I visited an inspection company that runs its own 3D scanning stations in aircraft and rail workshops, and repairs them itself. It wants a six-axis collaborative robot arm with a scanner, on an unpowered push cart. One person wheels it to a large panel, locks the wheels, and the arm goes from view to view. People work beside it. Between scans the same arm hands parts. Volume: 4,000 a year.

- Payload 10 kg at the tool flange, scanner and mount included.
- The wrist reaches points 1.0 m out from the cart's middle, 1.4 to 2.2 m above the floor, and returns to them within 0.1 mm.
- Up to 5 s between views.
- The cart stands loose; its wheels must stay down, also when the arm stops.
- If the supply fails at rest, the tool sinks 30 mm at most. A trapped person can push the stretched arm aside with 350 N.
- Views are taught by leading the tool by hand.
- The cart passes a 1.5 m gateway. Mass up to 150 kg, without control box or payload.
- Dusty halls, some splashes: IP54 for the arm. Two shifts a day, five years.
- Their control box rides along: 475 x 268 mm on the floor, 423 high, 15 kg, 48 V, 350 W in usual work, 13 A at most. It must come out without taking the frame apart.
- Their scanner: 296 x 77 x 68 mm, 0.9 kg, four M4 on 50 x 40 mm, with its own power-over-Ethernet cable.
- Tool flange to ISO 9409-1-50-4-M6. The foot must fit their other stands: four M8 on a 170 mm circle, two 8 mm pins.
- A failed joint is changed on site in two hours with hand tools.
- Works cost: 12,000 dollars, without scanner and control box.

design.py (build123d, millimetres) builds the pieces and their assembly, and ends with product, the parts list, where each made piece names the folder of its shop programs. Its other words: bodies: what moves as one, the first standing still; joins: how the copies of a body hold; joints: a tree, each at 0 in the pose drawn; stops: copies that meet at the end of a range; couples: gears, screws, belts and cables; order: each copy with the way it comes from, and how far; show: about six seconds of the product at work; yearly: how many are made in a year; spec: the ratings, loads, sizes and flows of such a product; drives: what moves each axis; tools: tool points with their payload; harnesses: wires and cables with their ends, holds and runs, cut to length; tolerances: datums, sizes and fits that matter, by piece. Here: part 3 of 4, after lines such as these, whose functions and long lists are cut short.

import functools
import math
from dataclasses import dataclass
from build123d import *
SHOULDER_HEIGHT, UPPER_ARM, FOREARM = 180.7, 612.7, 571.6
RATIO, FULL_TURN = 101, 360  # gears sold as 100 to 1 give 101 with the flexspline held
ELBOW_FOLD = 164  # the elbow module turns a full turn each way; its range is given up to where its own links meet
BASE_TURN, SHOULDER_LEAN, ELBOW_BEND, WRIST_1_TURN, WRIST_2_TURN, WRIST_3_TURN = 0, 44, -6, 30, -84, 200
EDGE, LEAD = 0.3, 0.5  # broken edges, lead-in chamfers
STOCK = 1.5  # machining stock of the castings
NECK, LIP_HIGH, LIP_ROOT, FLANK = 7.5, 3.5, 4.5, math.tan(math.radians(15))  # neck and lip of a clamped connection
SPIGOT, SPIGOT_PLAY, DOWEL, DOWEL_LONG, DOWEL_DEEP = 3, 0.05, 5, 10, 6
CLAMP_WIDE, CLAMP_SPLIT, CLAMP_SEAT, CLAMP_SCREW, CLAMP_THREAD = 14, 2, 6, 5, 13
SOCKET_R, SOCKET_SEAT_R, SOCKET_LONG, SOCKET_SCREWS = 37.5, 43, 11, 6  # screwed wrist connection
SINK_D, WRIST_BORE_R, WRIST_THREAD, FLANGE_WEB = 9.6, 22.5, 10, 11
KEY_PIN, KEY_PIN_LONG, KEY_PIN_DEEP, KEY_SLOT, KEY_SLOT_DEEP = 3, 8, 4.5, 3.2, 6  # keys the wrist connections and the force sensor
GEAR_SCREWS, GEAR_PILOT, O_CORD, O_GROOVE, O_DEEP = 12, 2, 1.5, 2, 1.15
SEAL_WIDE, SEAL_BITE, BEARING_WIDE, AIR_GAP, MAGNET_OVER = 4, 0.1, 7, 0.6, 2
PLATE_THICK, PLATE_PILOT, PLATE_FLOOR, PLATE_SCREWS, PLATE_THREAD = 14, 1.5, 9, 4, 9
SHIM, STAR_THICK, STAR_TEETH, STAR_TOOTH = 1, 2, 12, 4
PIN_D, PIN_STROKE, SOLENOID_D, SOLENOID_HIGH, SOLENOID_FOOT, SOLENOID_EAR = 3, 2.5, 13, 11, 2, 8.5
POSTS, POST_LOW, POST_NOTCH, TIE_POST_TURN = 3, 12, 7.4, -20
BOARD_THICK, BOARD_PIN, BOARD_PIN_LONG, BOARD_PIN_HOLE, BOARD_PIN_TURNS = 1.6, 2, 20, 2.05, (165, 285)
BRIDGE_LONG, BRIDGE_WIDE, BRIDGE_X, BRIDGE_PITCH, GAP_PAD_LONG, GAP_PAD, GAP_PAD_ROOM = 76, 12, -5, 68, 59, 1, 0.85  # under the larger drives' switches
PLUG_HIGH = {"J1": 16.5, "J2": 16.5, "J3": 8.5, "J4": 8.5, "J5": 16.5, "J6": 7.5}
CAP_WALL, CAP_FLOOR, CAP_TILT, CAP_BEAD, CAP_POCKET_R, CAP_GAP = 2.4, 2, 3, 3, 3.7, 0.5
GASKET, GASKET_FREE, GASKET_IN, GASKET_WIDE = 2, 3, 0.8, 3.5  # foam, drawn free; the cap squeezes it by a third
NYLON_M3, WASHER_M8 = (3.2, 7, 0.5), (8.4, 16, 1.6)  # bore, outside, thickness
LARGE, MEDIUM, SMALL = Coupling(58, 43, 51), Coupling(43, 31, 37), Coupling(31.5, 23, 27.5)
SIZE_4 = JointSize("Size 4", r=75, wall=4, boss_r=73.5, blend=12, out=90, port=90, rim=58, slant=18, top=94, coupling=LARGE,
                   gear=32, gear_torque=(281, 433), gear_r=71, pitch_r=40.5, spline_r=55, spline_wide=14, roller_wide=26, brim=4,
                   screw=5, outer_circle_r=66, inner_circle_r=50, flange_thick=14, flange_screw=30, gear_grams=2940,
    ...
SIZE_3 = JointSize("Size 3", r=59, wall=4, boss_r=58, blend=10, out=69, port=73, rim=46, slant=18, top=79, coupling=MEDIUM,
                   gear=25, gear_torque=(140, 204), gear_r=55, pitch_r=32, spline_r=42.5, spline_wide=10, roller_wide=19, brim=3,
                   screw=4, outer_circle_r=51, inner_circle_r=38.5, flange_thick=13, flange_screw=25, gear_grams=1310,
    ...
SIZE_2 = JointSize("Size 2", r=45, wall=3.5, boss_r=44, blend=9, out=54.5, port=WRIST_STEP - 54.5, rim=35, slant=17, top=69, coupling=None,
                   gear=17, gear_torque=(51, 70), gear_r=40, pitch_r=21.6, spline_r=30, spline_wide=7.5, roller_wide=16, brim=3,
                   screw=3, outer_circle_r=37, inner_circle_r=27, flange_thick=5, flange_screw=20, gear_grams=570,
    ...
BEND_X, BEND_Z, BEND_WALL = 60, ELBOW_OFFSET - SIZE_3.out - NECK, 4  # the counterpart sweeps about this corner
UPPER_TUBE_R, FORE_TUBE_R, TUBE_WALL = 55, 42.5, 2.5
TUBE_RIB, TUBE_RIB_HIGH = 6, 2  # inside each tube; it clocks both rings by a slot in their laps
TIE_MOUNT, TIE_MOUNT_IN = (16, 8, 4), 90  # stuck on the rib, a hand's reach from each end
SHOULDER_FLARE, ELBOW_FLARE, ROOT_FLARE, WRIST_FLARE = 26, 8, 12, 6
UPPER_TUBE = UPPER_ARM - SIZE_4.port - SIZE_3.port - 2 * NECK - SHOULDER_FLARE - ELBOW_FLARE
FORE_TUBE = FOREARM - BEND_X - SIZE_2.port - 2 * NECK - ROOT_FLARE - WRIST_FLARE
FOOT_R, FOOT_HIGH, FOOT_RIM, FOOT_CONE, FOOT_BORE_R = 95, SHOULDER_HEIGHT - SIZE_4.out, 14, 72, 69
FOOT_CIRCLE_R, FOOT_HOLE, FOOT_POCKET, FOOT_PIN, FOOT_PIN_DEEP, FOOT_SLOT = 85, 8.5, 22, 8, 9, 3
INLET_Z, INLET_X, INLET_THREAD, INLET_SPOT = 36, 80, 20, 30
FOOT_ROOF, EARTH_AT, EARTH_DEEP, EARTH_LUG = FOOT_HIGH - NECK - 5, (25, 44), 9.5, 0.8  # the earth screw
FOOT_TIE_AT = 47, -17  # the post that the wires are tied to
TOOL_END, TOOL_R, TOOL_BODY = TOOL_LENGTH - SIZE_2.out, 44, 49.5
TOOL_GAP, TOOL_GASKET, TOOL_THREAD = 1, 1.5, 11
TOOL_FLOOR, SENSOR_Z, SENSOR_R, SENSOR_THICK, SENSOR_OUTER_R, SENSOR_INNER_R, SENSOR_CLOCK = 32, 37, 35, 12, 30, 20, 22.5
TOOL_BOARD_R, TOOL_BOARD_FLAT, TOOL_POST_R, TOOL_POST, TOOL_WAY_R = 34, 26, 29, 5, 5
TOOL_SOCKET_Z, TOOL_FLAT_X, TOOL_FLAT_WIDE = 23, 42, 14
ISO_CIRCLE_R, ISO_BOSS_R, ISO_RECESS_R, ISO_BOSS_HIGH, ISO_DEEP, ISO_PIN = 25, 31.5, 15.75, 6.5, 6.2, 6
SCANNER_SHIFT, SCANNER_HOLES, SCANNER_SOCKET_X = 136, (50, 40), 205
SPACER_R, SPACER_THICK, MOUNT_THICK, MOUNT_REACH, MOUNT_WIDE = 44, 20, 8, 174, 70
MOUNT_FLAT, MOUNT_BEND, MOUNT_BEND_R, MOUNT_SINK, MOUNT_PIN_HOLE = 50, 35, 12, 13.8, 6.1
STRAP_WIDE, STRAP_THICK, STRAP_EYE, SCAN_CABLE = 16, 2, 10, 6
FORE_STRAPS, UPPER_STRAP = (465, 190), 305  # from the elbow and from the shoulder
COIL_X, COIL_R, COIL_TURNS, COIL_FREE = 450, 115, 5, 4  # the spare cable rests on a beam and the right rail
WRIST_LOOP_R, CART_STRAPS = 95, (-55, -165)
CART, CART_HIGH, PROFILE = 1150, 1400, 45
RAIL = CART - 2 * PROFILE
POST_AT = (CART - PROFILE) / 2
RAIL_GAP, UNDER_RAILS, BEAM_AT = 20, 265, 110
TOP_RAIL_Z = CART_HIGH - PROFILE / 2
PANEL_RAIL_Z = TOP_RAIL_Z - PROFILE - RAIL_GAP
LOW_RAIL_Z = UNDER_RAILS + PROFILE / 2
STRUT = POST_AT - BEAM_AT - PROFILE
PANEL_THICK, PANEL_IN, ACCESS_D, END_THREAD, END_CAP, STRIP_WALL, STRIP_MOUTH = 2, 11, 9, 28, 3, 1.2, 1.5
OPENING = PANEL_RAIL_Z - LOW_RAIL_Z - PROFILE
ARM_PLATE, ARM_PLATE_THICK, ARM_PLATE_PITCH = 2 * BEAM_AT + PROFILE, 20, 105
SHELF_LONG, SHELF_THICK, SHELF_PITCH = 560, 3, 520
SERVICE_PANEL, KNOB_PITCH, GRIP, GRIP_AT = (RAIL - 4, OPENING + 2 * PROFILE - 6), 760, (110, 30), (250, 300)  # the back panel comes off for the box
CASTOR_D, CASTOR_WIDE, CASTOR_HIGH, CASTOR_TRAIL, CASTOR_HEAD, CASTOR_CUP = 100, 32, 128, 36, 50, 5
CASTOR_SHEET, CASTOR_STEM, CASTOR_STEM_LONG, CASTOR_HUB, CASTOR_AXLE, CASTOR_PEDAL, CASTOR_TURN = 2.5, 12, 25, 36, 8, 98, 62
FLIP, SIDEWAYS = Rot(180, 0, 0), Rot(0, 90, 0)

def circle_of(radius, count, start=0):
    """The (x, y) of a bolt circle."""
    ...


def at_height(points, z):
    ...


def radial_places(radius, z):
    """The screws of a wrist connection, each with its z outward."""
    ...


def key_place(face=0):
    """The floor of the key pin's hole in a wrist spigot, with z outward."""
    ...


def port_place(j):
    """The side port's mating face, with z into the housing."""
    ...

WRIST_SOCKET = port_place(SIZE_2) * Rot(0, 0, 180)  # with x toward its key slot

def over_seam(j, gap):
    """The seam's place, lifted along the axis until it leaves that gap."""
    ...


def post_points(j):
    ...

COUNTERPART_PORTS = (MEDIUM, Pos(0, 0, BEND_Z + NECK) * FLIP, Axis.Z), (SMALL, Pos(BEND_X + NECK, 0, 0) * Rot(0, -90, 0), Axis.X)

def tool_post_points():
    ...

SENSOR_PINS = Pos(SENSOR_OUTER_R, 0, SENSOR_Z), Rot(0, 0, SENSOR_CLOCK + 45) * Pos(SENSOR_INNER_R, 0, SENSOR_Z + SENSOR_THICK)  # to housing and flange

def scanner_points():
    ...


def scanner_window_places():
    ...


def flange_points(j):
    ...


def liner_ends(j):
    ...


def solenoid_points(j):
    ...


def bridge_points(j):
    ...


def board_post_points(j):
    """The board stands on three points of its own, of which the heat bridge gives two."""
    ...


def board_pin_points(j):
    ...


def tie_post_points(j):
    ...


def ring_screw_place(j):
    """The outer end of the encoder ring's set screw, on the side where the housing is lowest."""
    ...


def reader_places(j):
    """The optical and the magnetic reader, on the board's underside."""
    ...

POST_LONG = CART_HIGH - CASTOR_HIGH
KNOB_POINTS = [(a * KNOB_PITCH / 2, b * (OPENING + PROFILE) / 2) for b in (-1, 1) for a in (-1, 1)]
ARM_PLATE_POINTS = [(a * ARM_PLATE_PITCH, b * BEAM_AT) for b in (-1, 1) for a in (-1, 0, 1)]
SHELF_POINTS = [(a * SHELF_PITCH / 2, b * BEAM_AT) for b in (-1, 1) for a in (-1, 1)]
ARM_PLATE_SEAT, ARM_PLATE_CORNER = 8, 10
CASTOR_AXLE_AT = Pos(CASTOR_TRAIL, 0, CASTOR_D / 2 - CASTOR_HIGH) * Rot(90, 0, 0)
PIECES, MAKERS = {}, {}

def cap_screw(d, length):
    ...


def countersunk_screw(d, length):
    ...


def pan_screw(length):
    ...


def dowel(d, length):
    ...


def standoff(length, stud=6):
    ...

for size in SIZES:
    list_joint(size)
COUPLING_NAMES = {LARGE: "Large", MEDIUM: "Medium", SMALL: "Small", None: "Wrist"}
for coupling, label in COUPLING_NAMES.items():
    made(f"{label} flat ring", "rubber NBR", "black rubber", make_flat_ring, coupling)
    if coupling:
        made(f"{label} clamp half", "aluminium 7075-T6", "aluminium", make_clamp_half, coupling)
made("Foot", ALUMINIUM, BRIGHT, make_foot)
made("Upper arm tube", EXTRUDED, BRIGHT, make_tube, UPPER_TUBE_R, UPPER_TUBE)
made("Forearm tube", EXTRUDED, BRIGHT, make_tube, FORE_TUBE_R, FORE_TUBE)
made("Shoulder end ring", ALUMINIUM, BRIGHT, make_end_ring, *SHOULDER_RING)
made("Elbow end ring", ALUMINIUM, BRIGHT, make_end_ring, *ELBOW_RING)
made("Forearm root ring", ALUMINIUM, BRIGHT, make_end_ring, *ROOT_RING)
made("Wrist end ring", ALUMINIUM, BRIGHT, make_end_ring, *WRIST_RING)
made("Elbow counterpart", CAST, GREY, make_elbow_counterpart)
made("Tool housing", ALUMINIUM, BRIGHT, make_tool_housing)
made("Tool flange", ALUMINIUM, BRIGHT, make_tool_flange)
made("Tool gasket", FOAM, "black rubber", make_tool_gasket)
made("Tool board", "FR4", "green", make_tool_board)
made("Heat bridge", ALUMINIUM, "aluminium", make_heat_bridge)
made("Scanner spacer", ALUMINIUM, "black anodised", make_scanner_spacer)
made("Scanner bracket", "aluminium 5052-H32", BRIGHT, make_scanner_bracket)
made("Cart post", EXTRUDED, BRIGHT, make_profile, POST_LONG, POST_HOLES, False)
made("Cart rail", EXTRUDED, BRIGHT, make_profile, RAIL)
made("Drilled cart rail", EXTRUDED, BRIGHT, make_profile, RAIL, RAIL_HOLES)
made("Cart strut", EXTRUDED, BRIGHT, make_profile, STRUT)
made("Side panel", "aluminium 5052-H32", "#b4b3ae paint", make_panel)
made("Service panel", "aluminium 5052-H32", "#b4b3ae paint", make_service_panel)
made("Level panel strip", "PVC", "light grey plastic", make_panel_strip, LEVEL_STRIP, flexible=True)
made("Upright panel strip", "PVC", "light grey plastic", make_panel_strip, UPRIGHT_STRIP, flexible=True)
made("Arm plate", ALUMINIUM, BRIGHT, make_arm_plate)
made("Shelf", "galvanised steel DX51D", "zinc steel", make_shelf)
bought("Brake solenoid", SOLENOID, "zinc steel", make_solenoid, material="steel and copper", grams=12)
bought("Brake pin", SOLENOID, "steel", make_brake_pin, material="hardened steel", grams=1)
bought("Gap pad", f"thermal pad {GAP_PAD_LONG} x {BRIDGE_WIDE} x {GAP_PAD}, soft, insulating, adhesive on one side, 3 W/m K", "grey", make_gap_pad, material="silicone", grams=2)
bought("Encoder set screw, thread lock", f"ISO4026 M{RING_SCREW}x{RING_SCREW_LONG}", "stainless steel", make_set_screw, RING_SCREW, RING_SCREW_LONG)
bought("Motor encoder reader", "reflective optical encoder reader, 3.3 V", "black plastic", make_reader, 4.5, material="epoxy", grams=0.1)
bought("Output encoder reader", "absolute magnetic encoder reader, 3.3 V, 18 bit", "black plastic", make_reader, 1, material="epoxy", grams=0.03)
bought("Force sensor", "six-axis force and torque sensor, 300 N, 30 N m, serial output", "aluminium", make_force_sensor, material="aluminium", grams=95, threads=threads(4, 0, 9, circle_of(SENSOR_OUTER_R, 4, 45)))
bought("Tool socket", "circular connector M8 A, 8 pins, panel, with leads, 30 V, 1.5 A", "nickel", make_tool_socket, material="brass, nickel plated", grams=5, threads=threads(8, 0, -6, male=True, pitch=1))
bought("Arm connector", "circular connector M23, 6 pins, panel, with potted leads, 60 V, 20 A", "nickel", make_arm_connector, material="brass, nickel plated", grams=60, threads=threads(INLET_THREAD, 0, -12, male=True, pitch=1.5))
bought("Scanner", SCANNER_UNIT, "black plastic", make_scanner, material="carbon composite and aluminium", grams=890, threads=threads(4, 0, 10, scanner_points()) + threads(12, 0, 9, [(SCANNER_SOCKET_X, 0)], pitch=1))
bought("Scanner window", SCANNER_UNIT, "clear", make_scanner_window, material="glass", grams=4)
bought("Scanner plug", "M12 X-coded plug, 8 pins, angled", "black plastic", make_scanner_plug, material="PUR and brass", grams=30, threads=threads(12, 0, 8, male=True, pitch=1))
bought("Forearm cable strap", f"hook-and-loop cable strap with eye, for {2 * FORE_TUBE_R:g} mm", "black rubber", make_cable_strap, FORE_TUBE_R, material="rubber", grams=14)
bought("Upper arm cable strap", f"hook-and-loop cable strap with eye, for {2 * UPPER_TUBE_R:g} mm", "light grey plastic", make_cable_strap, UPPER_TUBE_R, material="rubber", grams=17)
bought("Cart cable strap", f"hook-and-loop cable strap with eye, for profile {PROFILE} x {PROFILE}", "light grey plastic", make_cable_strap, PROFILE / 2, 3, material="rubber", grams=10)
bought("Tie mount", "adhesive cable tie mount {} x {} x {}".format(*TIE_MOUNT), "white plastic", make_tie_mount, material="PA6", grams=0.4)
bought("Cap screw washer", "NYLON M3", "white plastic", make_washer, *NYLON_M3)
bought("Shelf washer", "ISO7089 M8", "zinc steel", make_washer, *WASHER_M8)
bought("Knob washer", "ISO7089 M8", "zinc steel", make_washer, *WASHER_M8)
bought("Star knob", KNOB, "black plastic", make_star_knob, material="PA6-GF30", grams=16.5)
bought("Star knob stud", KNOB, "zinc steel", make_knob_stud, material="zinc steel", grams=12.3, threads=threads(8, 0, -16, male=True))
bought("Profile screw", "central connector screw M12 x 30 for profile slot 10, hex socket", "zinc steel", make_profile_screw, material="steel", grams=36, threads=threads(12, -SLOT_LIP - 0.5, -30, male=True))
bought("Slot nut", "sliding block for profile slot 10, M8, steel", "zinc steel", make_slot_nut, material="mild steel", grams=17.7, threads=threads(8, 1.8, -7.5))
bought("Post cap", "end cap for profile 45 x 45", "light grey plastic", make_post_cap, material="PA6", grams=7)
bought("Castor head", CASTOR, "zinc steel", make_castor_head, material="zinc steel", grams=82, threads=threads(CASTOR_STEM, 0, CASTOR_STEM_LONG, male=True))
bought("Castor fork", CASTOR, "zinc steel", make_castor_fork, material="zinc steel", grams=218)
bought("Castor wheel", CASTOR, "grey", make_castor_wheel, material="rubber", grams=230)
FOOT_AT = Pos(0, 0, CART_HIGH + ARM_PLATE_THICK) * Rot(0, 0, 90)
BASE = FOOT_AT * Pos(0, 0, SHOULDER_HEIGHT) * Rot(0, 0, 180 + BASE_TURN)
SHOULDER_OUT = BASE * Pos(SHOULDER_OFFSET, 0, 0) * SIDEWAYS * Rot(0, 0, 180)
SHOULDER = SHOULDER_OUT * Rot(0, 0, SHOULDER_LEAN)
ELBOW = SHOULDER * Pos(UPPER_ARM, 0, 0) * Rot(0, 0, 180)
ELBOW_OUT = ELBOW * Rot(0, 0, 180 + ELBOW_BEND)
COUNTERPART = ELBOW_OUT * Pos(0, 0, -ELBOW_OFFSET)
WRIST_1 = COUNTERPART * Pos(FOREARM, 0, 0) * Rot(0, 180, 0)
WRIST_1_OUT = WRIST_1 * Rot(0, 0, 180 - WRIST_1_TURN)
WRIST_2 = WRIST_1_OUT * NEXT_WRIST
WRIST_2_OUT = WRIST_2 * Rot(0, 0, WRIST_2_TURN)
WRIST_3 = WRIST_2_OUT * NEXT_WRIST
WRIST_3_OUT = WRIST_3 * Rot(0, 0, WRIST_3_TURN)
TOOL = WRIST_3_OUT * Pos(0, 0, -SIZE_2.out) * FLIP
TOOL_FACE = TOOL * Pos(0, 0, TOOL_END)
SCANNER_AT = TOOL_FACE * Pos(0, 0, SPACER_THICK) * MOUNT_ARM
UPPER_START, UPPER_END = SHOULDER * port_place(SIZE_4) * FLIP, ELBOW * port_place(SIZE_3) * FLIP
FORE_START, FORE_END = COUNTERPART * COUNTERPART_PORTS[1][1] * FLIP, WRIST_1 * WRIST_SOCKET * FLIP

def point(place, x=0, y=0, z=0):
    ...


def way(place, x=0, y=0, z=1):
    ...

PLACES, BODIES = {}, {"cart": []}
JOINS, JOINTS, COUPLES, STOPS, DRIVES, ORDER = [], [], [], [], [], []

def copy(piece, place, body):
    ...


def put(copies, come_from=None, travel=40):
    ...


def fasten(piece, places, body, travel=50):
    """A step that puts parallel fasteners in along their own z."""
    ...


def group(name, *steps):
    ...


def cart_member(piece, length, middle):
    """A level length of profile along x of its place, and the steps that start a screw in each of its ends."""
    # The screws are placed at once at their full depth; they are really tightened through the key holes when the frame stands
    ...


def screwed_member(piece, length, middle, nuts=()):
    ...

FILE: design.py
def build_cart():
    sides = [Rot(0, 0, turn) * Pos(0, -POST_AT, 0) for turn in (0, 90, 180, 270)]  # front, right, back, left
    corners = [side * Pos(POST_AT, 0, 0) for side in sides]
    above, top, low = [0, 0, 1], Pos(0, 0, TOP_RAIL_Z), Pos(0, 0, LOW_RAIL_Z)
    # The low frame: two bearers between the right and the left rail
    bearers = [screwed_member("Cart rail", RAIL, low * Pos(0, y, 0), (-SHELF_PITCH / 2, SHELF_PITCH / 2)) for y in (-BEAM_AT, BEAM_AT)]
    right, left = (screwed_member("Drilled cart rail", RAIL, low * side) for side in sides[1::2])
    low_frame = group("low frame", put(right), *(put(b, [0, 1, 0], RAIL) for b in bearers), put(left, [0, 1, 0], RAIL))
    front, back, outward, knob_nuts = sides[0], sides[2], Rot(90, 0, 0), (-KNOB_PITCH / 2, KNOB_PITCH / 2)
    shut_sides = front, sides[1], sides[3]
    low_rails = [screwed_member("Cart rail", RAIL, low * front), screwed_member("Cart rail", RAIL, low * back * outward, knob_nuts)]
    # The top frame: two beams, each tied to the front or back rail by two struts
    ladders, end_screws = [], []
    for half in Location(), Rot(0, 0, 180):
        beam = screwed_member("Drilled cart rail", RAIL, top * half * Pos(0, -BEAM_AT, 0), (-ARM_PLATE_PITCH, 0, ARM_PLATE_PITCH))
        struts = [screwed_member("Cart strut", STRUT, top * half * Pos(x, -(POST_AT + BEAM_AT) / 2, 0) * Rot(0, 0, 90)) for x in (-BEAM_AT, BEAM_AT)]
        rail, screws = cart_member("Drilled cart rail", RAIL, top * half * sides[0])
        ladders.append(group(f"ladder on {rail}", put(beam), *(put(member, way(half, 1, 0, 0), RAIL) for member in (*struts, rail))))
        end_screws += screws
    (right, right_screws), (left, left_screws) = (cart_member("Drilled cart rail", RAIL, top * side) for side in sides[1::2])
    top_frame = group("top frame", put(right), *(put(member, [0, 1, 0], CART) for member in (*ladders, left)), *end_screws, *right_screws, *left_screws)
    panels, half_way = [], Pos(0, 0, (LOW_RAIL_Z + PANEL_RAIL_Z) / 2) * outward
    for side in shut_sides:
        middle = side * half_way
        panel = copy("Side panel", middle * Pos(0, 0, -PANEL_THICK / 2), "cart")
        steps = [put(panel)]
        for turn in 0, 90, 180, 270:
            piece, span = ("Upright panel strip", RAIL) if turn % 180 else ("Level panel strip", OPENING)
            edge = middle * Rot(0, 0, turn) * Pos(0, span / 2, 0) * SIDEWAYS
            strip = copy(piece, edge, "cart")
            steps.append(put(strip, way(edge, 0, 1, 0)))
            JOINS.append([strip, panel, "clamp"])
        panels.append(group(f"{panel} with strips", *steps))
    panel_rails = [screwed_member("Cart rail", RAIL, Pos(0, 0, PANEL_RAIL_Z) * side) for side in shut_sides]
    panel_rails.append(screwed_member("Cart rail", RAIL, Pos(0, 0, PANEL_RAIL_Z) * back * outward, knob_nuts))
    # All of it slides down between the posts
    posts = [copy("Cart post", corner * Pos(0, 0, CASTOR_HIGH), "cart") for corner in corners]
    shelf_z = LOW_RAIL_Z + PROFILE / 2
    ORDER.extend([put(posts), *(put(member, above, POST_LONG) for member in (low_frame, *low_rails)), put(copy("Shelf", Pos(0, 0, shelf_z), "cart"), above, POST_LONG),
                  fasten("Shelf washer", at_height(SHELF_POINTS, shelf_z + SHELF_THICK), "cart"), fasten(cap_screw(8, 16), at_height(SHELF_POINTS, shelf_z + SHELF_THICK + WASHER_M8[2]), "cart"),
                  *(put(member, above, POST_LONG) for member in (*panels, *panel_rails, top_frame))])
    for k, (corner, post) in enumerate(zip(corners, posts), 1):
        cap = copy("Post cap", corner * Pos(0, 0, CART_HIGH), "cart")
        seat = Pos(*point(corner, 0, 0, CASTOR_HIGH)) * Rot(0, 0, CASTOR_TURN)
        head, fork, wheel = copy("Castor head", seat, "cart"), copy("Castor fork", seat, f"castor {k}"), copy("Castor wheel", seat, f"wheel {k}")
        JOINS.append([cap, post, "press"])  # the peg holds by crush ribs, which are not drawn
        JOINTS.append({"name": f"castor {k}", "type": "hinge", "on": "cart", "moves": f"castor {k}", "at": point(seat), "axis": above, "holds_by": [head, fork]})
        JOINTS.append({"name": f"wheel {k}", "type": "hinge", "on": f"castor {k}", "moves": f"wheel {k}", "at": point(seat * CASTOR_AXLE_AT), "axis": way(seat * CASTOR_AXLE_AT), "holds_by": [fork, wheel]})
        ORDER.extend([put(cap, above), put([head, fork, wheel], [0, 0, -1])])
    hatch = back * half_way * Pos(0, 0, PROFILE / 2)
    ORDER.extend([put(copy("Service panel", hatch, "cart"), way(hatch)), fasten("Knob washer", [hatch * p for p in at_height(KNOB_POINTS, PANEL_THICK)], "cart")])
    ORDER.extend(put([copy(part, hatch * p, "cart") for part in ("Star knob", "Star knob stud")], way(hatch)) for p in at_height(KNOB_POINTS, PANEL_THICK + WASHER_M8[2]))
    plate = copy("Arm plate", Pos(0, 0, CART_HIGH), "cart")
    pins = fasten(dowel(FOOT_PIN, 16), at_height(circle_of(FOOT_CIRCLE_R, 2), CART_HIGH + ARM_PLATE_THICK - FOOT_PIN_DEEP), "cart")
    JOINS.extend([pin, plate, "press"] for pin in pins["put"])  # a tap fit, m6 in H7, and shut in by the foot
    ORDER.extend([put(plate, above), fasten(cap_screw(8, 20), at_height(ARM_PLATE_POINTS, CART_HIGH + ARM_PLATE_SEAT), "cart"), pins])


class Module:
    """One joint, built up on the bench as far as its board; the cap follows after wiring."""

    def __init__(self, name, j, place, output, case, driven, case_moves=False, travel=(-FULL_TURN, FULL_TURN)):
        self.name, self.j, self.place, self.case = name, j, place, case
        spin, rear, front = f"{name} rotor", way(place), way(place, 0, 0, -1)

        def part(piece, body, z=0):
            return copy(f"{j.name} {piece}", (output if body == driven else place) * Pos(0, 0, z), body)

        def on_plate(points, z=j.plate_top):
            return [place * p for p in at_height(points, z)]

        self.housing, seal = part("housing", case), part("shaft seal", case, j.seat)
        outer, inner = ([part(f"bearing {ring} ring", body, z) for z in (j.front_bearing, j.rear_bearing)] for ring, body in (("outer", case), ("inner", spin)))
        stator, self.windings = part("motor stator", case, j.stack_z), part("motor windings", case, j.stack_z)
        shaft, rotor = part("motor shaft", spin), part("motor rotor", spin, j.stack_z)
        self.plate, star = part("rear plate", case), part("brake star", f"{name} brake star", j.brake_z + SHIM)
        washers = [part("friction washer", spin, j.brake_z + z) for z in (0, SHIM + STAR_THICK)]
        spline, spring = part("circular spline", driven), part("soft brake disc spring" if name == "base" else "brake disc spring", spin, j.circlip_z - j.clutch_spring[1])
        preload = part("bearing wave spring", case, j.rear_bearing + BEARING_WIDE)
        roller, flexspline, generator = part("crossed roller outer ring", case), part("flexspline", case), part("wave generator", spin)
        wear, self.flange, tube = part("wear ring", case), part("output flange", driven), part("cable tube", driven)
        ring_place = place * Pos(0, 0, j.tube_end)
        disc, ring = part("motor encoder disc", spin, j.shaft_end), copy(f"{j.name} output encoder ring", ring_place, driven)
        tube_outer, tube_inner = (part(f"tube bearing {ring} ring", body, j.tube_bearing) for ring, body in (("outer", spin), ("inner", driven)))
        pin_place = place * Rot(0, 0, 90 - 90 * j.brake_side) * Pos(0, j.pin_r, j.plate_top)
        self.solenoid, pin = copy("Brake solenoid", pin_place, case), copy("Brake pin", pin_place, f"{name} brake pin")
        self.board = part("drive board", case, j.board_z)
        readers = [copy(f"{kind} encoder reader", place * Pos(0, 0, j.board_z) * p, case) for kind, p in zip(("Motor", "Output"), reader_places(j))]
        if j.hub_r:
            carrier = part("rotor hub", spin)
            armature = group(f"{name} armature", put(shaft), put(carrier, rear, 70), put(rotor, front, 2 * j.out))
            JOINS.append([carrier, shaft, "press"])
        else:
            carrier, armature = shaft, group(f"{name} armature", put(shaft), put(rotor, rear, 70))
        gear = group(f"{name} gear", put([roller, flexspline, generator, part("crossed roller inner ring", driven), spline]), put(part("O ring", case, j.seat - O_DEEP / 2), rear))
        nose_seal, liner = copy(f"{j.name} nose seal", output * Pos(0, 0, j.spline_z) * FLIP, driven), part("tube liner", driven)
        hub = group(f"{name} output", put(self.flange), put(nose_seal, rear), put(tube, rear), put(liner, rear, 3 * j.out))
        board = group(f"{name} board", put(self.board), put(readers, front))
        from_rear = [[outer[0], inner[0]], [stator, self.windings], armature, [outer[1], inner[1]], preload, self.plate]
        brake = [washers[0], star, washers[1], spring, part("circlip", spin, j.circlip_z), [tube_outer, tube_inner], disc, [self.solenoid, pin]]
        board_pins = fasten(dowel(BOARD_PIN, BOARD_PIN_LONG), on_plate(board_pin_points(j), j.plate_top - DOWEL_DEEP), case)
        low_posts = fasten(standoff(POST_LOW), on_plate(tie_post_points(j) + board_post_points(j)), case)
        cap_posts = fasten(standoff(j.post_high), on_plate(post_points(j)), case)
        self.port_post, self.shaft_post = low_posts["put"][0], cap_posts["put"][1]
        cooling, board_screws = [], [fasten(cap_screw(3, 6), on_plate(board_post_points(j), j.board_z + BOARD_THICK), case)]
        if j.bridge_y:
            cooling = [fasten(piece, on_plate([(BRIDGE_X, j.bridge_y)], z), case) for piece, z in (("Heat bridge", j.plate_top), ("Gap pad", j.board_z - GAP_PAD_ROOM))]
            JOINS.append([*cooling[1]["put"], *cooling[0]["put"], "glue"])
            board_screws.append(fasten(cap_screw(3, 20), on_plate(bridge_points(j), j.board_z + BOARD_THICK), case))
        reach = 2 * j.out
        self.unit = group(
            f"{name} joint", put(self.housing), *(put(c, rear, reach) for c in from_rear),
            fasten(cap_screw(3, 20), on_plate(circle_of(j.plate_screw_r, PLATE_SCREWS, 45)), case),
            *(put(c, rear, reach) for c in brake), fasten(cap_screw(3, 8), on_plate(solenoid_points(j), j.plate_top + SOLENOID_FOOT), case),
            put(seal, front, reach), put(gear, front, reach),
            fasten(cap_screw(j.screw, j.gear_screw), [p * FLIP for p in on_plate(circle_of(j.outer_circle_r, GEAR_SCREWS), j.roller_z)], case, reach),
            put(wear, front), put(hub, front, reach),
            fasten(cap_screw(j.screw, j.flange_screw), [output * p * FLIP for p in at_height(flange_points(j), j.head_z)], driven),
            put(ring, rear, reach), fasten("Encoder set screw, thread lock", [ring_place * ring_screw_place(j)], driven, 10),
            board_pins, low_posts, *cooling, put(board, rear, reach), *board_screws, cap_posts)
        JOINS.extend([a, b, "press"] for a, b in ((seal, self.housing), (nose_seal, self.flange), (inner[1], shaft)))
        JOINS.extend([peg, self.plate, "press"] for peg in board_pins["put"])  # a tap fit, m6 in H7
        JOINS.append([wear, self.housing, "press"])  # a push fit only: its collar is shut in between the housing and the flat ring
        JOINS.extend([a, b, "glue"] for a, b in ((stator, self.housing), (rotor, carrier), (tube, self.flange), (liner, tube), (disc, shaft), (tube_outer, shaft)))
        JOINS.append([generator, shaft, "glue"])  # it slides on by hand; the flat drives it, and retaining compound takes up the play
        JOINS.extend([a, b, "glue"] for a, b in ((outer[0], self.housing), (inner[0], shaft)))  # retaining compound: this bearing takes the gear's thrust both ways
        JOINS.extend([reader, self.board, "solder"] for reader in readers)
        parent, child = (driven, case) if case_moves else (case, driven)
        JOINTS.extend([{"name": name, "type": "hinge", "on": parent, "moves": child, "at": point(place), "axis": rear, "range": list(travel)},
                       {"name": spin, "type": "hinge", "on": case, "moves": spin, "at": point(place), "axis": rear},
                       {"name": f"{name} brake slip", "type": "hinge", "on": spin, "moves": f"{name} brake star", "at": point(place), "axis": rear, "holds_by": [washers[1], star]},
                       {"name": f"{name} brake", "type": "slide", "on": case, "moves": f"{name} brake pin", "at": point(pin_place), "axis": front, "range": [0, PIN_STROKE], "holds_by": [self.solenoid, pin]}])
        STOPS.extend({"joint": f"{name} brake", "at": end, "between": [pin, self.solenoid]} for end in (0, PIN_STROKE))
        COUPLES.append({"follows": spin, "drive": name, "ratio": -RATIO if case_moves else RATIO, "between": [generator, flexspline if case_moves else spline], "unit": True})
        DRIVES.append({"joint": name, "by": [stator, rotor], "rated": j.rated, "peak": j.peak, "speed": j.speed, "brake": True})

    def close(self):
        j, rear = self.j, way(self.place)
        gasket = self.place * over_seam(j, GASKET / 2) * Pos(0, 0, -GASKET_FREE / 2)
        seats = [self.place * p for p in at_height(post_points(j), j.post_top + CAP_FLOOR)]
        ORDER.extend([put(copy(f"{j.name} cap gasket", gasket, self.case), rear, j.top), put(copy(f"{j.name} cap", self.place, self.case), rear, j.top),
                      fasten("Cap screw washer", seats, self.case, 25), fasten(pan_screw(8), [p * Pos(0, 0, NYLON_M3[2]) for p in seats], self.case, 25)])


def connect(c, port, owner, body, newcomer, side):
    """Joins the next unit at a port, whose z runs into its owner: dowel and V-clamp or key pin and radial screws, then the flat ring."""
    if not c:
        pin = fasten(dowel(KEY_PIN, KEY_PIN_LONG), [port * FLIP * key_place()], body, 15)
        ORDER.append(pin)
        JOINS.append([pin["put"][0], owner, "press"])  # a tap fit, m6 in H7, and shut in by the flat ring
    else:
        pin = copy(dowel(DOWEL, DOWEL_LONG), port * Pos(c.dowel_r, 0, -DOWEL_LONG / 2), body)
        ORDER.append(put(pin, way(port, 0, 0, side)))
        JOINS.append([pin, owner[side > 0], "press"])  # a tap fit, m6 in H7, and shut in between two blind holes
    ORDER.append(put(newcomer, way(port, 0, 0, side)))
    if c:
        places = [port * Rot(0, 0, turn) for turn in (0, 180)]
        halves = [copy(f"{COUPLING_NAMES[c]} clamp half", place, body) for place in places]
        ORDER.extend(put(half, way(place, 0, 1, 0), c.clamp_r) for half, place in zip(halves, places))
        ORDER.extend(fasten(cap_screw(CLAMP_SCREW, 16), [place * Pos(c.screw_r, CLAMP_SEAT, 0) * Rot(-90, 0, 0)], body) for place in places)
        JOINS.extend([half, held, "clamp"] for half in halves for held in owner)
    else:
        ORDER.extend(fasten(countersunk_screw(4, 12), [port * p], body, 15) for p in radial_places(SOCKET_SEAT_R - SINK_D / 2 + 1.12 * 4, SOCKET_LONG / 2))
    ring = copy(f"{COUPLING_NAMES[c]} flat ring", port, body)
    ORDER.append({"put": [ring], "in_place": "opened"})  # a closed ring: it is slipped on before the joining and then let into its groove
    return ring


def build_link(name, tube_piece, body, r, length, *ends):
    rings = [copy(piece, place, body) for piece, place, _ in ends]
    start = ends[0][1] * Pos(0, 0, NECK + ends[0][2])
    tube = copy(tube_piece, start, body)
    seats = [start * Pos(r - TUBE_WALL - TUBE_RIB_HIGH, 0, z) * Rot(0, -90, 0) for z in (TIE_MOUNT_IN, length - TIE_MOUNT_IN)]
    mounts = {copy("Tie mount", seat, body): seat for seat in seats}
    JOINS.extend([piece, tube, "glue"] for piece in (*mounts, *rings))
    steps = [put(mount, way(start, 0, 0, side), TIE_MOUNT_IN + 30) for mount, side in zip(mounts, (-1, 1))]
    return group(name, put(tube), *steps, *(put(ring, way(place, 0, 0, -1)) for ring, (_, place, _) in zip(rings, ends))), tube, rings, mounts


TOOL_BOARD_AT = TOOL * Pos(0, 0, TOOL_FLOOR - TOOL_POST) * FLIP

TOOL_SOCKET_AT = TOOL * Pos(TOOL_FLAT_X, 0, TOOL_SOCKET_Z) * SIDEWAYS
INLET_AT = FOOT_AT * Pos(INLET_X, 0, INLET_Z) * SIDEWAYS


def build_tool_end():
    def from_behind(points, z):
        return [TOOL * p * FLIP for p in at_height(points, z)]

    housing, flange, behind = copy("Tool housing", TOOL, "tool"), copy("Tool flange", TOOL, "tool"), way(TOOL_BOARD_AT)
    gasket = copy("Tool gasket", TOOL * Pos(0, 0, TOOL_BODY + TOOL_GAP - TOOL_GASKET), "tool")
    pins = [copy(dowel(KEY_PIN, KEY_PIN_LONG), TOOL * p * Pos(0, 0, -KEY_PIN_LONG / 2), "tool") for p in SENSOR_PINS]
    JOINS.extend([pin, owner, "press"] for pin, owner in zip(pins, (housing, flange)))  # a tap fit, m6 in H7
    nose = group("sensor with flange", put(flange), put(pins[1], behind), put(gasket, behind), put(copy("Force sensor", TOOL * Pos(0, 0, SENSOR_Z), "tool"), behind),
                 fasten(cap_screw(4, 16), from_behind(circle_of(SENSOR_INNER_R, 4, SENSOR_CLOCK), SENSOR_Z + 4), "tool"))
    on_board = from_behind(tool_post_points(), TOOL_FLOOR - TOOL_POST - BOARD_THICK)
    tie_post = fasten(standoff(10, 4), on_board[1:2], "tool")
    unit = group("tool end", put(housing), put(pins[0], way(TOOL)), put(nose, way(TOOL)), fasten(cap_screw(4, 12), from_behind(circle_of(SENSOR_OUTER_R, 4, 45), TOOL_FLOOR), "tool"),
                 fasten(standoff(TOOL_POST, 4), from_behind(tool_post_points(), TOOL_FLOOR), "tool"), put(copy("Tool board", TOOL_BOARD_AT, "tool"), behind),
                 fasten(pan_screw(5), on_board[::2], "tool"), tie_post, fasten("Tool socket", [TOOL_SOCKET_AT], "tool"))
    return unit, tie_post["put"][0]


def mount_scanner():
    ahead, seat = way(TOOL), TOOL_FACE * Pos(0, 0, SPACER_THICK)
    sunk = MOUNT_THICK - MOUNT_SINK / 2 + 1.12 * 6
    spacer, pin = copy("Scanner spacer", TOOL_FACE, "tool"), copy(dowel(ISO_PIN, 32), TOOL_FACE * Pos(ISO_CIRCLE_R, 0, -5), "tool")
    JOINS.append([pin, spacer, "press"])  # a tap fit, m6 in H7
    ORDER.extend([put(group("spacer with pin", put(spacer), put(pin, ahead)), ahead),
                  put(copy("Scanner bracket", seat, "tool"), ahead), fasten(countersunk_screw(6, 35), [seat * p for p in at_height(circle_of(ISO_CIRCLE_R, 4, 45), sunk)], "tool"),
                  put([copy("Scanner", SCANNER_AT, "tool"), *(copy("Scanner window", SCANNER_AT * p, "tool") for p in scanner_window_places())], way(SCANNER_AT)),
                  fasten(cap_screw(4, 16), [SCANNER_AT * p * FLIP for p in at_height(scanner_points(), -MOUNT_THICK)], "tool"),
                  put(copy("Scanner plug", SCANNER_AT * Pos(SCANNER_SOCKET_X, 0, 0), "tool"), way(SCANNER_AT, 0, 0, -1))])


build_cart()
base = Module("base", SIZE_4, BASE, FOOT_AT * Pos(0, 0, SHOULDER_HEIGHT), "shoulder link", "cart", case_moves=True)
# The shoulder has the arm's own full range; on this cart the controller must keep the upper arm above the frame.
shoulder = Module("shoulder", SIZE_4, SHOULDER, SHOULDER_OUT, "upper arm", "shoulder link", case_moves=True)
elbow = Module("elbow", SIZE_3, ELBOW, ELBOW_OUT, "upper arm", "forearm", travel=(-ELBOW_FOLD - ELBOW_BEND, ELBOW_FOLD - ELBOW_BEND))
wrist_1 = Module("wrist 1", SIZE_2, WRIST_1, WRIST_1_OUT, "forearm", "wrist link 1")
wrist_2 = Module("wrist 2", SIZE_2, WRIST_2, WRIST_2_OUT, "wrist link 1", "wrist link 2")
wrist_3 = Module("wrist 3", SIZE_2, WRIST_3, WRIST_3_OUT, "wrist link 2", "tool")
MODULES = base, shoulder, elbow, wrist_1, wrist_2, wrist_3
upper_arm, upper_tube, upper_rings, upper_mounts = build_link("upper arm tube", "Upper arm tube", "upper arm", UPPER_TUBE_R, UPPER_TUBE,
                                                              ("Shoulder end ring", UPPER_START, SHOULDER_FLARE), ("Elbow end ring", UPPER_END, ELBOW_FLARE))
forearm, fore_tube, fore_rings, fore_mounts = build_link("forearm tube", "Forearm tube", "forearm", FORE_TUBE_R, FORE_TUBE,
                                                         ("Forearm root ring", FORE_START, ROOT_FLARE), ("Wrist end ring", FORE_END, WRIST_FLARE))
tool_end, tool_tie_post = build_tool_end()
foot, counterpart = copy("Foot", FOOT_AT, "cart"), copy("Elbow counterpart", COUNTERPART, "forearm")
earth_screw = fasten(cap_screw(4, 8), [FOOT_AT * Pos(*EARTH_AT, FOOT_ROOF - EARTH_LUG) * FLIP], "cart")
foot_tie_post = fasten(standoff(POST_LOW), [FOOT_AT * Pos(*FOOT_TIE_AT, FOOT_ROOF) * FLIP], "cart")
wired_foot = group("foot with connector", put(foot), fasten("Arm connector", [INLET_AT], "cart"), earth_screw, foot_tie_post)
ORDER.extend([put(wired_foot, [0, 0, 1]), fasten(cap_screw(8, 30), [FOOT_AT * p for p in at_height(circle_of(FOOT_CIRCLE_R, 4, 45), FOOT_RIM)], "cart")])
connect(LARGE, FOOT_AT * Pos(0, 0, FOOT_HIGH) * FLIP, (foot, base.flange), "cart", base.unit, -1)
connect(LARGE, BASE * port_place(SIZE_4), (base.housing, shoulder.flange), "shoulder link", shoulder.unit, -1)
connect(LARGE, SHOULDER * port_place(SIZE_4), (shoulder.housing, upper_rings[0]), "upper arm", upper_arm, -1)
connect(MEDIUM, ELBOW * port_place(SIZE_3), (elbow.housing, upper_rings[1]), "upper arm", elbow.unit, 1)
connect(MEDIUM, COUNTERPART * COUNTERPART_PORTS[0][1], (counterpart, elbow.flange), "forearm", counterpart, 1)
connect(SMALL, COUNTERPART * COUNTERPART_PORTS[1][1], (counterpart, fore_rings[0]), "forearm", forearm, -1)
for wrist, spigot_of in (wrist_1, fore_rings[1]), (wrist_2, wrist_1.flange), (wrist_3, wrist_2.flange):
    connect(None, wrist.place * WRIST_SOCKET, spigot_of, wrist.case, wrist.unit, 1)
last_ring = connect(None, TOOL, wrist_3.flange, "tool", tool_end, 1)
for module in MODULES:
    module.close()
mount_scanner()


# ---- Wiring
# Supply: the control box on the shelf, which limits the current, feeds 48 V (7.3 A usually, 13 A at most), earth and the RS-485 bus into the foot's connector.
# Power (two loose fine-stranded wires) and bus (a twisted pair) run from board to board through the lined hollow shafts, and are tied to a post on both sides of each joint.
# A 6.3 A fuse on the elbow's board guards the AWG20 wires beyond it; the controller shares 280 W among the three wrists and the tool.
# Each drive board makes 12 V (gate drivers, brake) and 3.3 V (two processors, each with its own encoder reader); J5 drives its motor, J6 its brake.
# At peak torque the motors of size 4, 3 and 2 take 18, 13 and 5 A rms for some seconds.
# The tool board makes 12 or 24 V (1.5 A, 2 A briefly) for the tool socket (J5) and 3.3 V for the force sensor (J6). It switches the socket off on an overload.
# Stop: the box ends its keep-alive message, on which either processor alone stops the drive and drops the brake pin; then it opens the supply.
# Its braking resistor stays on the arm's side of the contactor. Under 36 V each board's 12 V ends by itself.
# On this free-standing cart the shoulder is limited to 30 degrees a second, so that the castors stay down in a stop.
# The scanner takes power over Ethernet.
HARNESSES = []
LEADS = {SIZE_4: (70, 65), SIZE_3: (60, 60), SIZE_2: (85, 60)}  # lengths of the motor's and the brake's
TIE_OFF = 5.2  # from a post's axis to the bundle


def harness(name, first, second, lengths, route, wires, after, **cover):
    """The route has points and holds; there is a free length before each hold, and one after the last."""
    via, holds = ["a", lengths[0]], {}
    for stop in route:
        if isinstance(stop, dict):
            holds[f"h{len(holds) + 1}"] = stop
            via += [f"h{len(holds)}", lengths[len(holds)]]
        else:
            via.append(stop)
    HARNESSES.append({"name": name, "after": after, "ends": {"a": first, "b": second}, "holds": holds, "runs": [{"via": [*via, "b"], **cover}],
                      "wires": [[net, f"a.{pin}", f"b.{pin}", wire, amps] for pin, (net, wire, amps) in enumerate(wires, 1)]})


def points(place, *spots):
    return [point(place, *spot) for spot in spots]


def tie(post, place, at, along):
    """A cable tie of ETFE, good for 150 C."""
    return {"tie": post, "after": post, "at": point(place, *at), "along": way(place, *along)}


def plug(module, ref):
    """A plug on a drive board: its end, and the x, y and z at which the wires leave it."""
    j = module.j
    return {"board": module.board, "ref": ref}, *j.plugs[ref], j.board_z + BOARD_THICK + PLUG_HIGH[ref]


def down_the_shaft(module, bus):
    """From the plug round the tie post, and in a wide bow into the liner."""
    end, x, y, z = plug(module, "J3" if bus else "J1")
    j, place, (a, b) = module.j, module.place, (-0.9, 1.5) if bus else (0.6, -1)
    end["fitted_in_place"] = True
    if j is SIZE_3 and not bus:
        end["keyed"] = "red housing and header for the fused side"
    post, top, bow = TIE_OFF - j.post_r, j.board_z + BOARD_THICK, 13 * j.spread
    level = min(j.post_top - 5.5, top + 18) - 5 * bus
    start = [(x - 9, y, z + 6), (post + 6, -bow + 2, level - 1)] if bus else [(x - 2, -7, z + 7), (post + 4, -bow, level)]
    return end, [*points(place, *start), tie(module.shaft_post, place, (post, 0, level), (0, 1, 0.9)),
                 *points(place, (post + 7, bow, level + 7), (-8, 0.7 * bow, top + 22 - 3 * bus), *((a * j.spread, b * j.spread, z) for z in (top + 5, liner_ends(j)[0] - 2)))]


def over_the_edge(module, ref):
    end, x, y, z = plug(module, ref)
    return end, points(module.place, (x + 5, y, z + 6), (module.j.board_flat + 6, y, z - 4))


def out_of_the_port(module, bus):
    end, route = over_the_edge(module, "J4" if bus else "J2")
    j, post = module.j, module.place * Rot(0, 0, TIE_POST_TURN)
    side, y = (-TIE_OFF, -4) if bus else (TIE_OFF, 0)
    return end, [*route, tie(module.port_post, post, (j.post_r + 2, side, j.plate_top + 8), (1, 0, -1.2)), point(post, j.plate_r + 5, side + 2, j.plate_top - 4),
                 *points(module.place, (j.plate_r + 8, 1.5 * y - 4, 12), (j.port - 5, y / 2, 1))]


def along_the_tube(mounts, bus):
    return [tie(mount, seat, (0, 2.5, TIE_MOUNT[2] + 1) if bus else (0, -1, TIE_MOUNT[2] + 2), (1, 0, 0)) for mount, seat in mounts.items()]


def inlet_lead(x, y):
    return {"on": "Arm connector-1", "by": "lead", "after": "Arm connector-1", "at": point(INLET_AT, x, y, -12), "out": way(INLET_AT, 0, 0, -1), "row": way(INLET_AT, 1, 0, 0), "pitch": 4}


def at_the_foot(bus):
    y, level = (1.5, FOOT_ROOF - 5) if bus else (-4, FOOT_ROOF - 9.5)
    hold = tie(foot_tie_post["put"][0], FOOT_AT, (FOOT_TIE_AT[0], FOOT_TIE_AT[1] + TIE_OFF, level), (-1, 0, 0.9))
    return inlet_lead(0, y), [*points(FOOT_AT, (57, y - 2, INLET_Z + 6), (55, -10, level - 12)), hold, *points(FOOT_AT, (10, y / 2 - 1, level + 6))]


def at_the_tool(bus):
    side, level = (-1, 6.5) if bus else (1, 10)
    first = [(-9, -14, 15), (-18, -9, 9)] if bus else [(-25, 15, 6)]
    hold = tie(tool_tie_post, TOOL_BOARD_AT, (TIE_OFF - TOOL_POST_R - LEAD, 0, level), (0, -1, 1))
    return {"board": "Tool board-1", "ref": "J3" if bus else "J1", "after": "Tool socket-1"}, [*points(TOOL_BOARD_AT, *first), hold, *points(TOOL_BOARD_AT, (-15, -10 * side, 9), (-4, -5 * side, 10))]


def lead(owner, place, x, y, z, out, pitch, row=1):
    return {"on": owner, "by": "lead", "at": point(place, x, y, z), "out": way(place, *out), "row": way(place, 0, row, 0), "pitch": pitch}


def wire_the_arm():
    # The pairs are listed after the last connection; the fitter leads and ties each as he mounts its joint
    for bus in False, True:
        upper = along_the_tube(upper_mounts, bus)
        fore = points(COUNTERPART, (0, 0, BEND_Z), (15, 0, 15), (BEND_X + 20, 0, 0)) + along_the_tube(fore_mounts, bus)
        for name, (first, outward), between, (second, inward), gauge, amps, *lengths in (
                ("Base", at_the_foot(bus), [], down_the_shaft(base, bus), "AWG16", 13, (46, 305, 72), (55, 305, 80)),
                ("Shoulder", out_of_the_port(base, bus), [], down_the_shaft(shoulder, bus), "AWG16", 13, (52, 305, 72), (40, 310, 80)),
                ("Elbow", out_of_the_port(shoulder, bus), upper, out_of_the_port(elbow, bus), "AWG16", 9, (52, 205, 230, 190, 45), (40, 210, 230, 190, 35)),
                ("Wrist 1", down_the_shaft(elbow, bus), fore, out_of_the_port(wrist_1, bus), "AWG20", 5.8, (60, 430, 245, 165, 43), (60, 445, 245, 170, 35)),
                ("Wrist 2", down_the_shaft(wrist_1, bus), [], out_of_the_port(wrist_2, bus), "AWG20", 5.8, (45, 235, 43), (45, 220, 35)),
                ("Wrist 3", down_the_shaft(wrist_2, bus), [], out_of_the_port(wrist_3, bus), "AWG20", 4.5, (45, 235, 43), (45, 220, 35)),
                ("Tool", down_the_shaft(wrist_3, bus), [], at_the_tool(bus), "AWG20", 1.2, (45, 210, 27), (45, 210, 36))):
            route, plus = outward + between + inward[::-1], "+48V_FUSED>+48V" if name == "Wrist 1" else "+48V"
            if bus:
                harness(f"{name} bus", first, second, lengths[1], route, [("BUS_A", "AWG26 flex PTFE white", 0.05), ("BUS_B", "AWG26 flex PTFE blue", 0.05)], last_ring, cover="twisted")
            else:
                harness(f"{name} power", first, second, lengths[0], route, [(plus, f"{gauge} flex PTFE red", amps), ("GND", f"{gauge} flex PTFE black", amps)], last_ring)
    for m in MODULES:
        j, name = m.j, m.name.capitalize()
        end, route = over_the_edge(m, "J5")
        if j.bridge_y:  # the larger motors' plugs lie flat and point at the port
            route = points(m.place, (j.plate_r + 1, 5, j.board_z))
        gauge, leads = "AWG16" if j.bridge_y else "AWG22", lead(m.windings, m.place, j.stator_r - STOCK - 1, 0, j.plate_z - 4, (1, 0, 0), 2.2, -1)
        harness(f"{name} motor", end, leads, LEADS[j][:1], route + points(m.place, (j.plate_r + 5, 4.5, j.plate_top - 2), (j.plate_screw_r + 8, 1, j.plate_z - 2)),
                [(f"MOTOR_{phase}", f"{gauge} PTFE {colour}", j.amps) for phase, colour in zip("UVW", ("red", "white", "black"))], m.board)
        end, x, y, z = plug(m, "J6")
        edge = min(y, j.board_ear - 2.5)
        route = points(m.place, (x + 4, y, z + 4), (j.board_flat + 3, edge, j.board_z), (j.board_flat - 6, edge + 1, j.plate_top + 6))
        harness(f"{name} brake", end, lead(m.solenoid, m.place, SOLENOID_D / 2, j.brake_side * j.pin_r, j.plate_top + 6, (1, 0, 0), 1.2), LEADS[j][1:], route,
                [("+12V_SAFE", "AWG26 PTFE red", 0.17), ("BRAKE", "AWG26 PTFE black", 0.17)], m.board)
    screw = earth_screw["put"][0]
    lug = {"on": screw, "by": "ring M4", "at": point(FOOT_AT, *EARTH_AT, FOOT_ROOF), "out": way(FOOT_AT, 1, -1, 0), "row": [0, 0, -1]}
    harness("Earth", inlet_lead(0, 6), lug, [75], points(FOOT_AT, (50, 7, INLET_Z + 2), (45, 20, FOOT_ROOF - 10)), [("PE", "AWG16 PTFE green-yellow", 0)], screw)
    lines = zip("AI2 AI3 DI1 DI0 +24V_TOOL DO1 DO0 GND".split(), "white brown green yellow grey pink blue red".split())
    harness("Tool socket", {"board": "Tool board-1", "ref": "J5", "fitted_in_place": True}, lead("Tool socket-1", TOOL, TOOL_FLAT_X - 6, 0, TOOL_SOCKET_Z, (-1, 0, 0), 0.9),
            [32], points(TOOL, (19, 0, 12), (27, 0, 18)), [(net, f"AWG26 PTFE {colour}", {"+24V_TOOL": 1.5, "GND": 1.5, "DO0": 1, "DO1": 1}.get(net, 0.01)) for net, colour in lines], "Tool socket-1")
    lines = zip("+3V3 GND SENSOR_TX SENSOR_RX".split(), "red black white blue".split())
    harness("Force sensor", {"board": "Tool board-1", "ref": "J6"}, lead("Force sensor-1", TOOL, 0, 0, SENSOR_Z + 4, (0, 0, -1), 1),
            [45], points(TOOL_BOARD_AT, (5, 8, 14), (1, 1, 3)), [(net, f"AWG28 PTFE {colour}", 0.1) for net, colour in lines], "Tool socket-1")


def wire_the_scanner():
    """Its cable is strapped along the outside of the arm; what is spare lies coiled on the cart. The first turns give as the base turns; the last is strapped to the right rail, and takes the pull off the plug."""
    beside, on_top = SIDEWAYS * Rot(0, 0, -90), Rot(0, -90, 0)
    straps = [("Forearm", COUNTERPART * Pos(x, 0, 0) * beside, fore_tube, FORE_TUBE_R) for x in FORE_STRAPS] + [("Upper arm", SHOULDER * Pos(UPPER_STRAP, 0, 0) * beside, upper_tube, UPPER_TUBE_R)]
    straps += [("Cart", Pos(POST_AT, y, TOP_RAIL_Z) * Rot(0, 0, 90) * on_top, "Drilled cart rail-7", PROFILE / 2) for y in CART_STRAPS]
    holds = {}
    for k, (link, eye, tube, r) in enumerate(straps):
        strap = copy(f"{link} cable strap", eye, link.lower())
        ORDER.append({"put": [strap], "in_place": "wound"})
        JOINS.append([strap, tube, "clamp"])
        holds[f"s{k}"] = {"by": strap, "at": point(eye, r + STRAP_EYE), "along": way(eye)}
    first, last, step = 12 * COIL_FREE + 4, 12 * COIL_TURNS + 2, math.pi * COIL_R / 6  # in twelfths of a turn, to the two straps
    coil = [point(Pos(COIL_X, -BEAM_AT, CART_HIGH + STRAP_EYE + 2 * min(abs(k - first), last - k)) * Rot(0, 0, 30 * k - 90), COIL_R + 12 * (k > first)) for k in range(last)]
    slack = [point(WRIST_1 * Pos(70, 0, 105 - 3 * k) * Rot(0, 0, 180 + 45 * k), WRIST_LOOP_R) for k in range(8)]  # a loose turn behind the wrist
    over_the_wrist = [point(SCANNER_AT, 70, 10, -32), point(TOOL, 70, 90, 30), point(WRIST_1, -40, 90, 70), *slack, point(WRIST_1, -30, -10, 78), point(WRIST_1, 10, -60, 30)]
    over_the_elbow = [point(COUNTERPART, 80, -70, 10), point(ELBOW, 20, 120, -110), point(ELBOW, 170, 85, -30)]
    to_the_cart = [point(SHOULDER, 170, -100, -5), point(SHOULDER, -40, -140, 10), point(SHOULDER, -250, -125, 35)]
    HARNESSES.append({"name": "Scanner cable", "holds": holds,
                      "ends": {"a": {"on": "Scanner-1", "drawn": "Scanner plug-1", "by": "M12 8", "at": point(SCANNER_AT, SCANNER_SOCKET_X - 36, 0, -24), "out": way(SCANNER_AT, -1, 0, 0)},
                               "b": {"by": "open", "at": [POST_AT, CART_STRAPS[1] + 80, CART_HIGH + STRAP_EYE], "out": [0, -1, 0]}},
                      "runs": [["a", 1260, *over_the_wrist, "s0", 278, "s1", 600, *over_the_elbow, "s2", round(760 + step * first), *to_the_cart, *coil[:first - 1],
                                "s3", round(1.1 * step * (last - first)), *coil[first + 2:-1], "s4", 81, "b"]],
                      "cables": [{"kind": "Cat6 robot cable, blue", "d": SCAN_CABLE, "from": "a", "to": "b", "amps": 0.5}]})


wire_the_arm()
wire_the_scanner()


def placed(piece):
    """Every copy of a piece, in its place."""
    shape = MAKERS[piece]()
    return [place * shape for place in PLACES[piece]]


if __name__ == "__main__":
    assembly = Compound(children=[
        *placed("Cart rail"),  # Cart rail
        *placed("Profile screw"),  # Profile screw
        *placed("Slot nut"),  # Slot nut
        *placed("Drilled cart rail"),  # Drilled cart rail
        *placed("Cart strut"),  # Cart strut
        *placed("Side panel"),  # Side panel
        *placed("Level panel strip"),  # Level panel strip
        *placed("Upright panel strip"),  # Upright panel strip
        *placed("Cart post"),  # Cart post
        *placed("Shelf"),  # Shelf
        *placed("Shelf washer"),  # Shelf washer
        *placed("Screw M8x16, thread lock"),  # Screw M8x16, thread lock
        *placed("Post cap"),  # Post cap
        *placed("Castor head"),  # Castor head
        *placed("Castor fork"),  # Castor fork
        *placed("Castor wheel"),  # Castor wheel
        *placed("Service panel"),  # Service panel
        *placed("Knob washer"),  # Knob washer
        *placed("Star knob"),  # Star knob
        *placed("Star knob stud"),  # Star knob stud
        *placed("Arm plate"),  # Arm plate
        *placed("Dowel 8x16"),  # Dowel 8x16
        *placed("Screw M8x20, thread lock"),  # Screw M8x20, thread lock
        *placed("Size 4 housing"),  # Size 4 housing
        *placed("Size 4 shaft seal"),  # Size 4 shaft seal
        *placed("Size 4 bearing outer ring"),  # Size 4 bearing outer ring
        *placed("Size 4 bearing inner ring"),  # Size 4 bearing inner ring
        *placed("Size 4 motor stator"),  # Size 4 motor stator
        *placed("Size 4 motor windings"),  # Size 4 motor windings
        *placed("Size 4 motor shaft"),  # Size 4 motor shaft
        *placed("Size 4 motor rotor"),  # Size 4 motor rotor
        *placed("Size 4 rear plate"),  # Size 4 rear plate
        *placed("Size 4 brake star"),  # Size 4 brake star
        *placed("Size 4 friction washer"),  # Size 4 friction washer
        *placed("Size 4 circular spline"),  # Size 4 circular spline
        *placed("Size 4 soft brake disc spring"),  # Size 4 soft brake disc spring
        *placed("Size 4 bearing wave spring"),  # Size 4 bearing wave spring
        *placed("Size 4 crossed roller outer ring"),  # Size 4 crossed roller outer ring
        *placed("Size 4 flexspline"),  # Size 4 flexspline
        *placed("Size 4 wave generator"),  # Size 4 wave generator
        *placed("Size 4 wear ring"),  # Size 4 wear ring
        *placed("Size 4 output flange"),  # Size 4 output flange
        *placed("Size 4 cable tube"),  # Size 4 cable tube
        *placed("Size 4 motor encoder disc"),  # Size 4 motor encoder disc
        *placed("Size 4 output encoder ring"),  # Size 4 output encoder ring
        *placed("Size 4 tube bearing outer ring"),  # Size 4 tube bearing outer ring
        *placed("Size 4 tube bearing inner ring"),  # Size 4 tube bearing inner ring
        *placed("Brake solenoid"),  # Brake solenoid
        *placed("Brake pin"),  # Brake pin
        *placed("Size 4 drive board"),  # Size 4 drive board
        *placed("Motor encoder reader"),  # Motor encoder reader
        *placed("Output encoder reader"),  # Output encoder reader
        *placed("Size 4 rotor hub"),  # Size 4 rotor hub
        *placed("Size 4 crossed roller inner ring"),  # Size 4 crossed roller inner ring
        *placed("Size 4 O ring"),  # Size 4 O ring
        *placed("Size 4 nose seal"),  # Size 4 nose seal
        *placed("Size 4 tube liner"),  # Size 4 tube liner
        *placed("Size 4 circlip"),  # Size 4 circlip
        *placed("Dowel 2x20"),  # Dowel 2x20
        *placed("Standoff M3x12, nylon patch"),  # Standoff M3x12, nylon patch
        *placed("Standoff M3x45, nylon patch"),  # Standoff M3x45, nylon patch
        *placed("Screw M3x6, thread lock"),  # Screw M3x6, thread lock
        *placed("Heat bridge"),  # Heat bridge
        *placed("Gap pad"),  # Gap pad
        *placed("Screw M3x20, thread lock"),  # Screw M3x20, thread lock
        *placed("Screw M3x8, thread lock"),  # Screw M3x8, thread lock
        *placed("Screw M5x40, thread lock"),  # Screw M5x40, thread lock
        *placed("Screw M5x30, thread lock"),  # Screw M5x30, thread lock
        *placed("Encoder set screw, thread lock"),  # Encoder set screw, thread lock
        *placed("Size 4 brake disc spring"),  # Size 4 brake disc spring
        *placed("Size 3 housing"),  # Size 3 housing
        *placed("Size 3 shaft seal"),  # Size 3 shaft seal
        *placed("Size 3 bearing outer ring"),  # Size 3 bearing outer ring
        *placed("Size 3 bearing inner ring"),  # Size 3 bearing inner ring
        *placed("Size 3 motor stator"),  # Size 3 motor stator
        *placed("Size 3 motor windings"),  # Size 3 motor windings
        *placed("Size 3 motor shaft"),  # Size 3 motor shaft
        *placed("Size 3 motor rotor"),  # Size 3 motor rotor
        *placed("Size 3 rear plate"),  # Size 3 rear plate
        *placed("Size 3 brake star"),  # Size 3 brake star
        *placed("Size 3 friction washer"),  # Size 3 friction washer
        *placed("Size 3 circular spline"),  # Size 3 circular spline
        *placed("Size 3 brake disc spring"),  # Size 3 brake disc spring
        *placed("Size 3 bearing wave spring"),  # Size 3 bearing wave spring
        *placed("Size 3 crossed roller outer ring"),  # Size 3 crossed roller outer ring
        *placed("Size 3 flexspline"),  # Size 3 flexspline
        *placed("Size 3 wave generator"),  # Size 3 wave generator
        *placed("Size 3 wear ring"),  # Size 3 wear ring
        *placed("Size 3 output flange"),  # Size 3 output flange
        *placed("Size 3 cable tube"),  # Size 3 cable tube
        *placed("Size 3 motor encoder disc"),  # Size 3 motor encoder disc
        *placed("Size 3 output encoder ring"),  # Size 3 output encoder ring
        *placed("Size 3 tube bearing outer ring"),  # Size 3 tube bearing outer ring
        *placed("Size 3 tube bearing inner ring"),  # Size 3 tube bearing inner ring
        *placed("Size 3 drive board"),  # Size 3 drive board
        *placed("Size 3 rotor hub"),  # Size 3 rotor hub
        *placed("Size 3 crossed roller inner ring"),  # Size 3 crossed roller inner ring
        *placed("Size 3 O ring"),  # Size 3 O ring
        *placed("Size 3 nose seal"),  # Size 3 nose seal
        *placed("Size 3 tube liner"),  # Size 3 tube liner
        *placed("Size 3 circlip"),  # Size 3 circlip
        *placed("Standoff M3x30, nylon patch"),  # Standoff M3x30, nylon patch
        *placed("Screw M4x30, thread lock"),  # Screw M4x30, thread lock
        *placed("Screw M4x25, thread lock"),  # Screw M4x25, thread lock
        *placed("Size 2 housing"),  # Size 2 housing
        *placed("Size 2 shaft seal"),  # Size 2 shaft seal
        *placed("Size 2 bearing outer ring"),  # Size 2 bearing outer ring
        *placed("Size 2 bearing inner ring"),  # Size 2 bearing inner ring
        *placed("Size 2 motor stator"),  # Size 2 motor stator
        *placed("Size 2 motor windings"),  # Size 2 motor windings
        *placed("Size 2 motor shaft"),  # Size 2 motor shaft
        *placed("Size 2 motor rotor"),  # Size 2 motor rotor
        *placed("Size 2 rear plate"),  # Size 2 rear plate
        *placed("Size 2 brake star"),  # Size 2 brake star
        *placed("Size 2 friction washer"),  # Size 2 friction washer
        *placed("Size 2 circular spline"),  # Size 2 circular spline
        *placed("Size 2 brake disc spring"),  # Size 2 brake disc spring
        *placed("Size 2 bearing wave spring"),  # Size 2 bearing wave spring
        *placed("Size 2 crossed roller outer ring"),  # Size 2 crossed roller outer ring
        *placed("Size 2 flexspline"),  # Size 2 flexspline
        *placed("Size 2 wave generator"),  # Size 2 wave generator
        *placed("Size 2 wear ring"),  # Size 2 wear ring
        *placed("Size 2 output flange"),  # Size 2 output flange
        *placed("Size 2 cable tube"),  # Size 2 cable tube
        *placed("Size 2 motor encoder disc"),  # Size 2 motor encoder disc
        *placed("Size 2 output encoder ring"),  # Size 2 output encoder ring
        *placed("Size 2 tube bearing outer ring"),  # Size 2 tube bearing outer ring
        *placed("Size 2 tube bearing inner ring"),  # Size 2 tube bearing inner ring
        *placed("Size 2 drive board"),  # Size 2 drive board
        *placed("Size 2 crossed roller inner ring"),  # Size 2 crossed roller inner ring
        *placed("Size 2 O ring"),  # Size 2 O ring
        *placed("Size 2 nose seal"),  # Size 2 nose seal
        *placed("Size 2 tube liner"),  # Size 2 tube liner
        *placed("Size 2 circlip"),  # Size 2 circlip
        *placed("Standoff M3x35, nylon patch"),  # Standoff M3x35, nylon patch
        *placed("Screw M3x25, thread lock"),  # Screw M3x25, thread lock
        *placed("Shoulder end ring"),  # Shoulder end ring
        *placed("Elbow end ring"),  # Elbow end ring
        *placed("Upper arm tube"),  # Upper arm tube
        *placed("Tie mount"),  # Tie mount
        *placed("Forearm root ring"),  # Forearm root ring
        *placed("Wrist end ring"),  # Wrist end ring
        *placed("Forearm tube"),  # Forearm tube
        *placed("Tool housing"),  # Tool housing
        *placed("Tool flange"),  # Tool flange
        *placed("Tool gasket"),  # Tool gasket
        *placed("Dowel 3x8"),  # Dowel 3x8
        *placed("Force sensor"),  # Force sensor
        *placed("Screw M4x16, thread lock"),  # Screw M4x16, thread lock
        *placed("Standoff M3x10, nylon patch"),  # Standoff M3x10, nylon patch
        *placed("Screw M4x12, thread lock"),  # Screw M4x12, thread lock
        *placed("Standoff M3x5, nylon patch"),  # Standoff M3x5, nylon patch
        *placed("Tool board"),  # Tool board
        *placed("Pan screw M3x5, nylon patch"),  # Pan screw M3x5, nylon patch
        *placed("Tool socket"),  # Tool socket
        *placed("Foot"),  # Foot
        *placed("Elbow counterpart"),  # Elbow counterpart
        *placed("Screw M4x8, thread lock"),  # Screw M4x8, thread lock
        *placed("Arm connector"),  # Arm connector
        *placed("Screw M8x30, thread lock"),  # Screw M8x30, thread lock
        *placed("Dowel 5x10"),  # Dowel 5x10
        *placed("Large clamp half"),  # Large clamp half
        *placed("Screw M5x16, thread lock"),  # Screw M5x16, thread lock
        *placed("Large flat ring"),  # Large flat ring
        *placed("Medium clamp half"),  # Medium clamp half
        *placed("Medium flat ring"),  # Medium flat ring
        *placed("Small clamp half"),  # Small clamp half
        *placed("Small flat ring"),  # Small flat ring
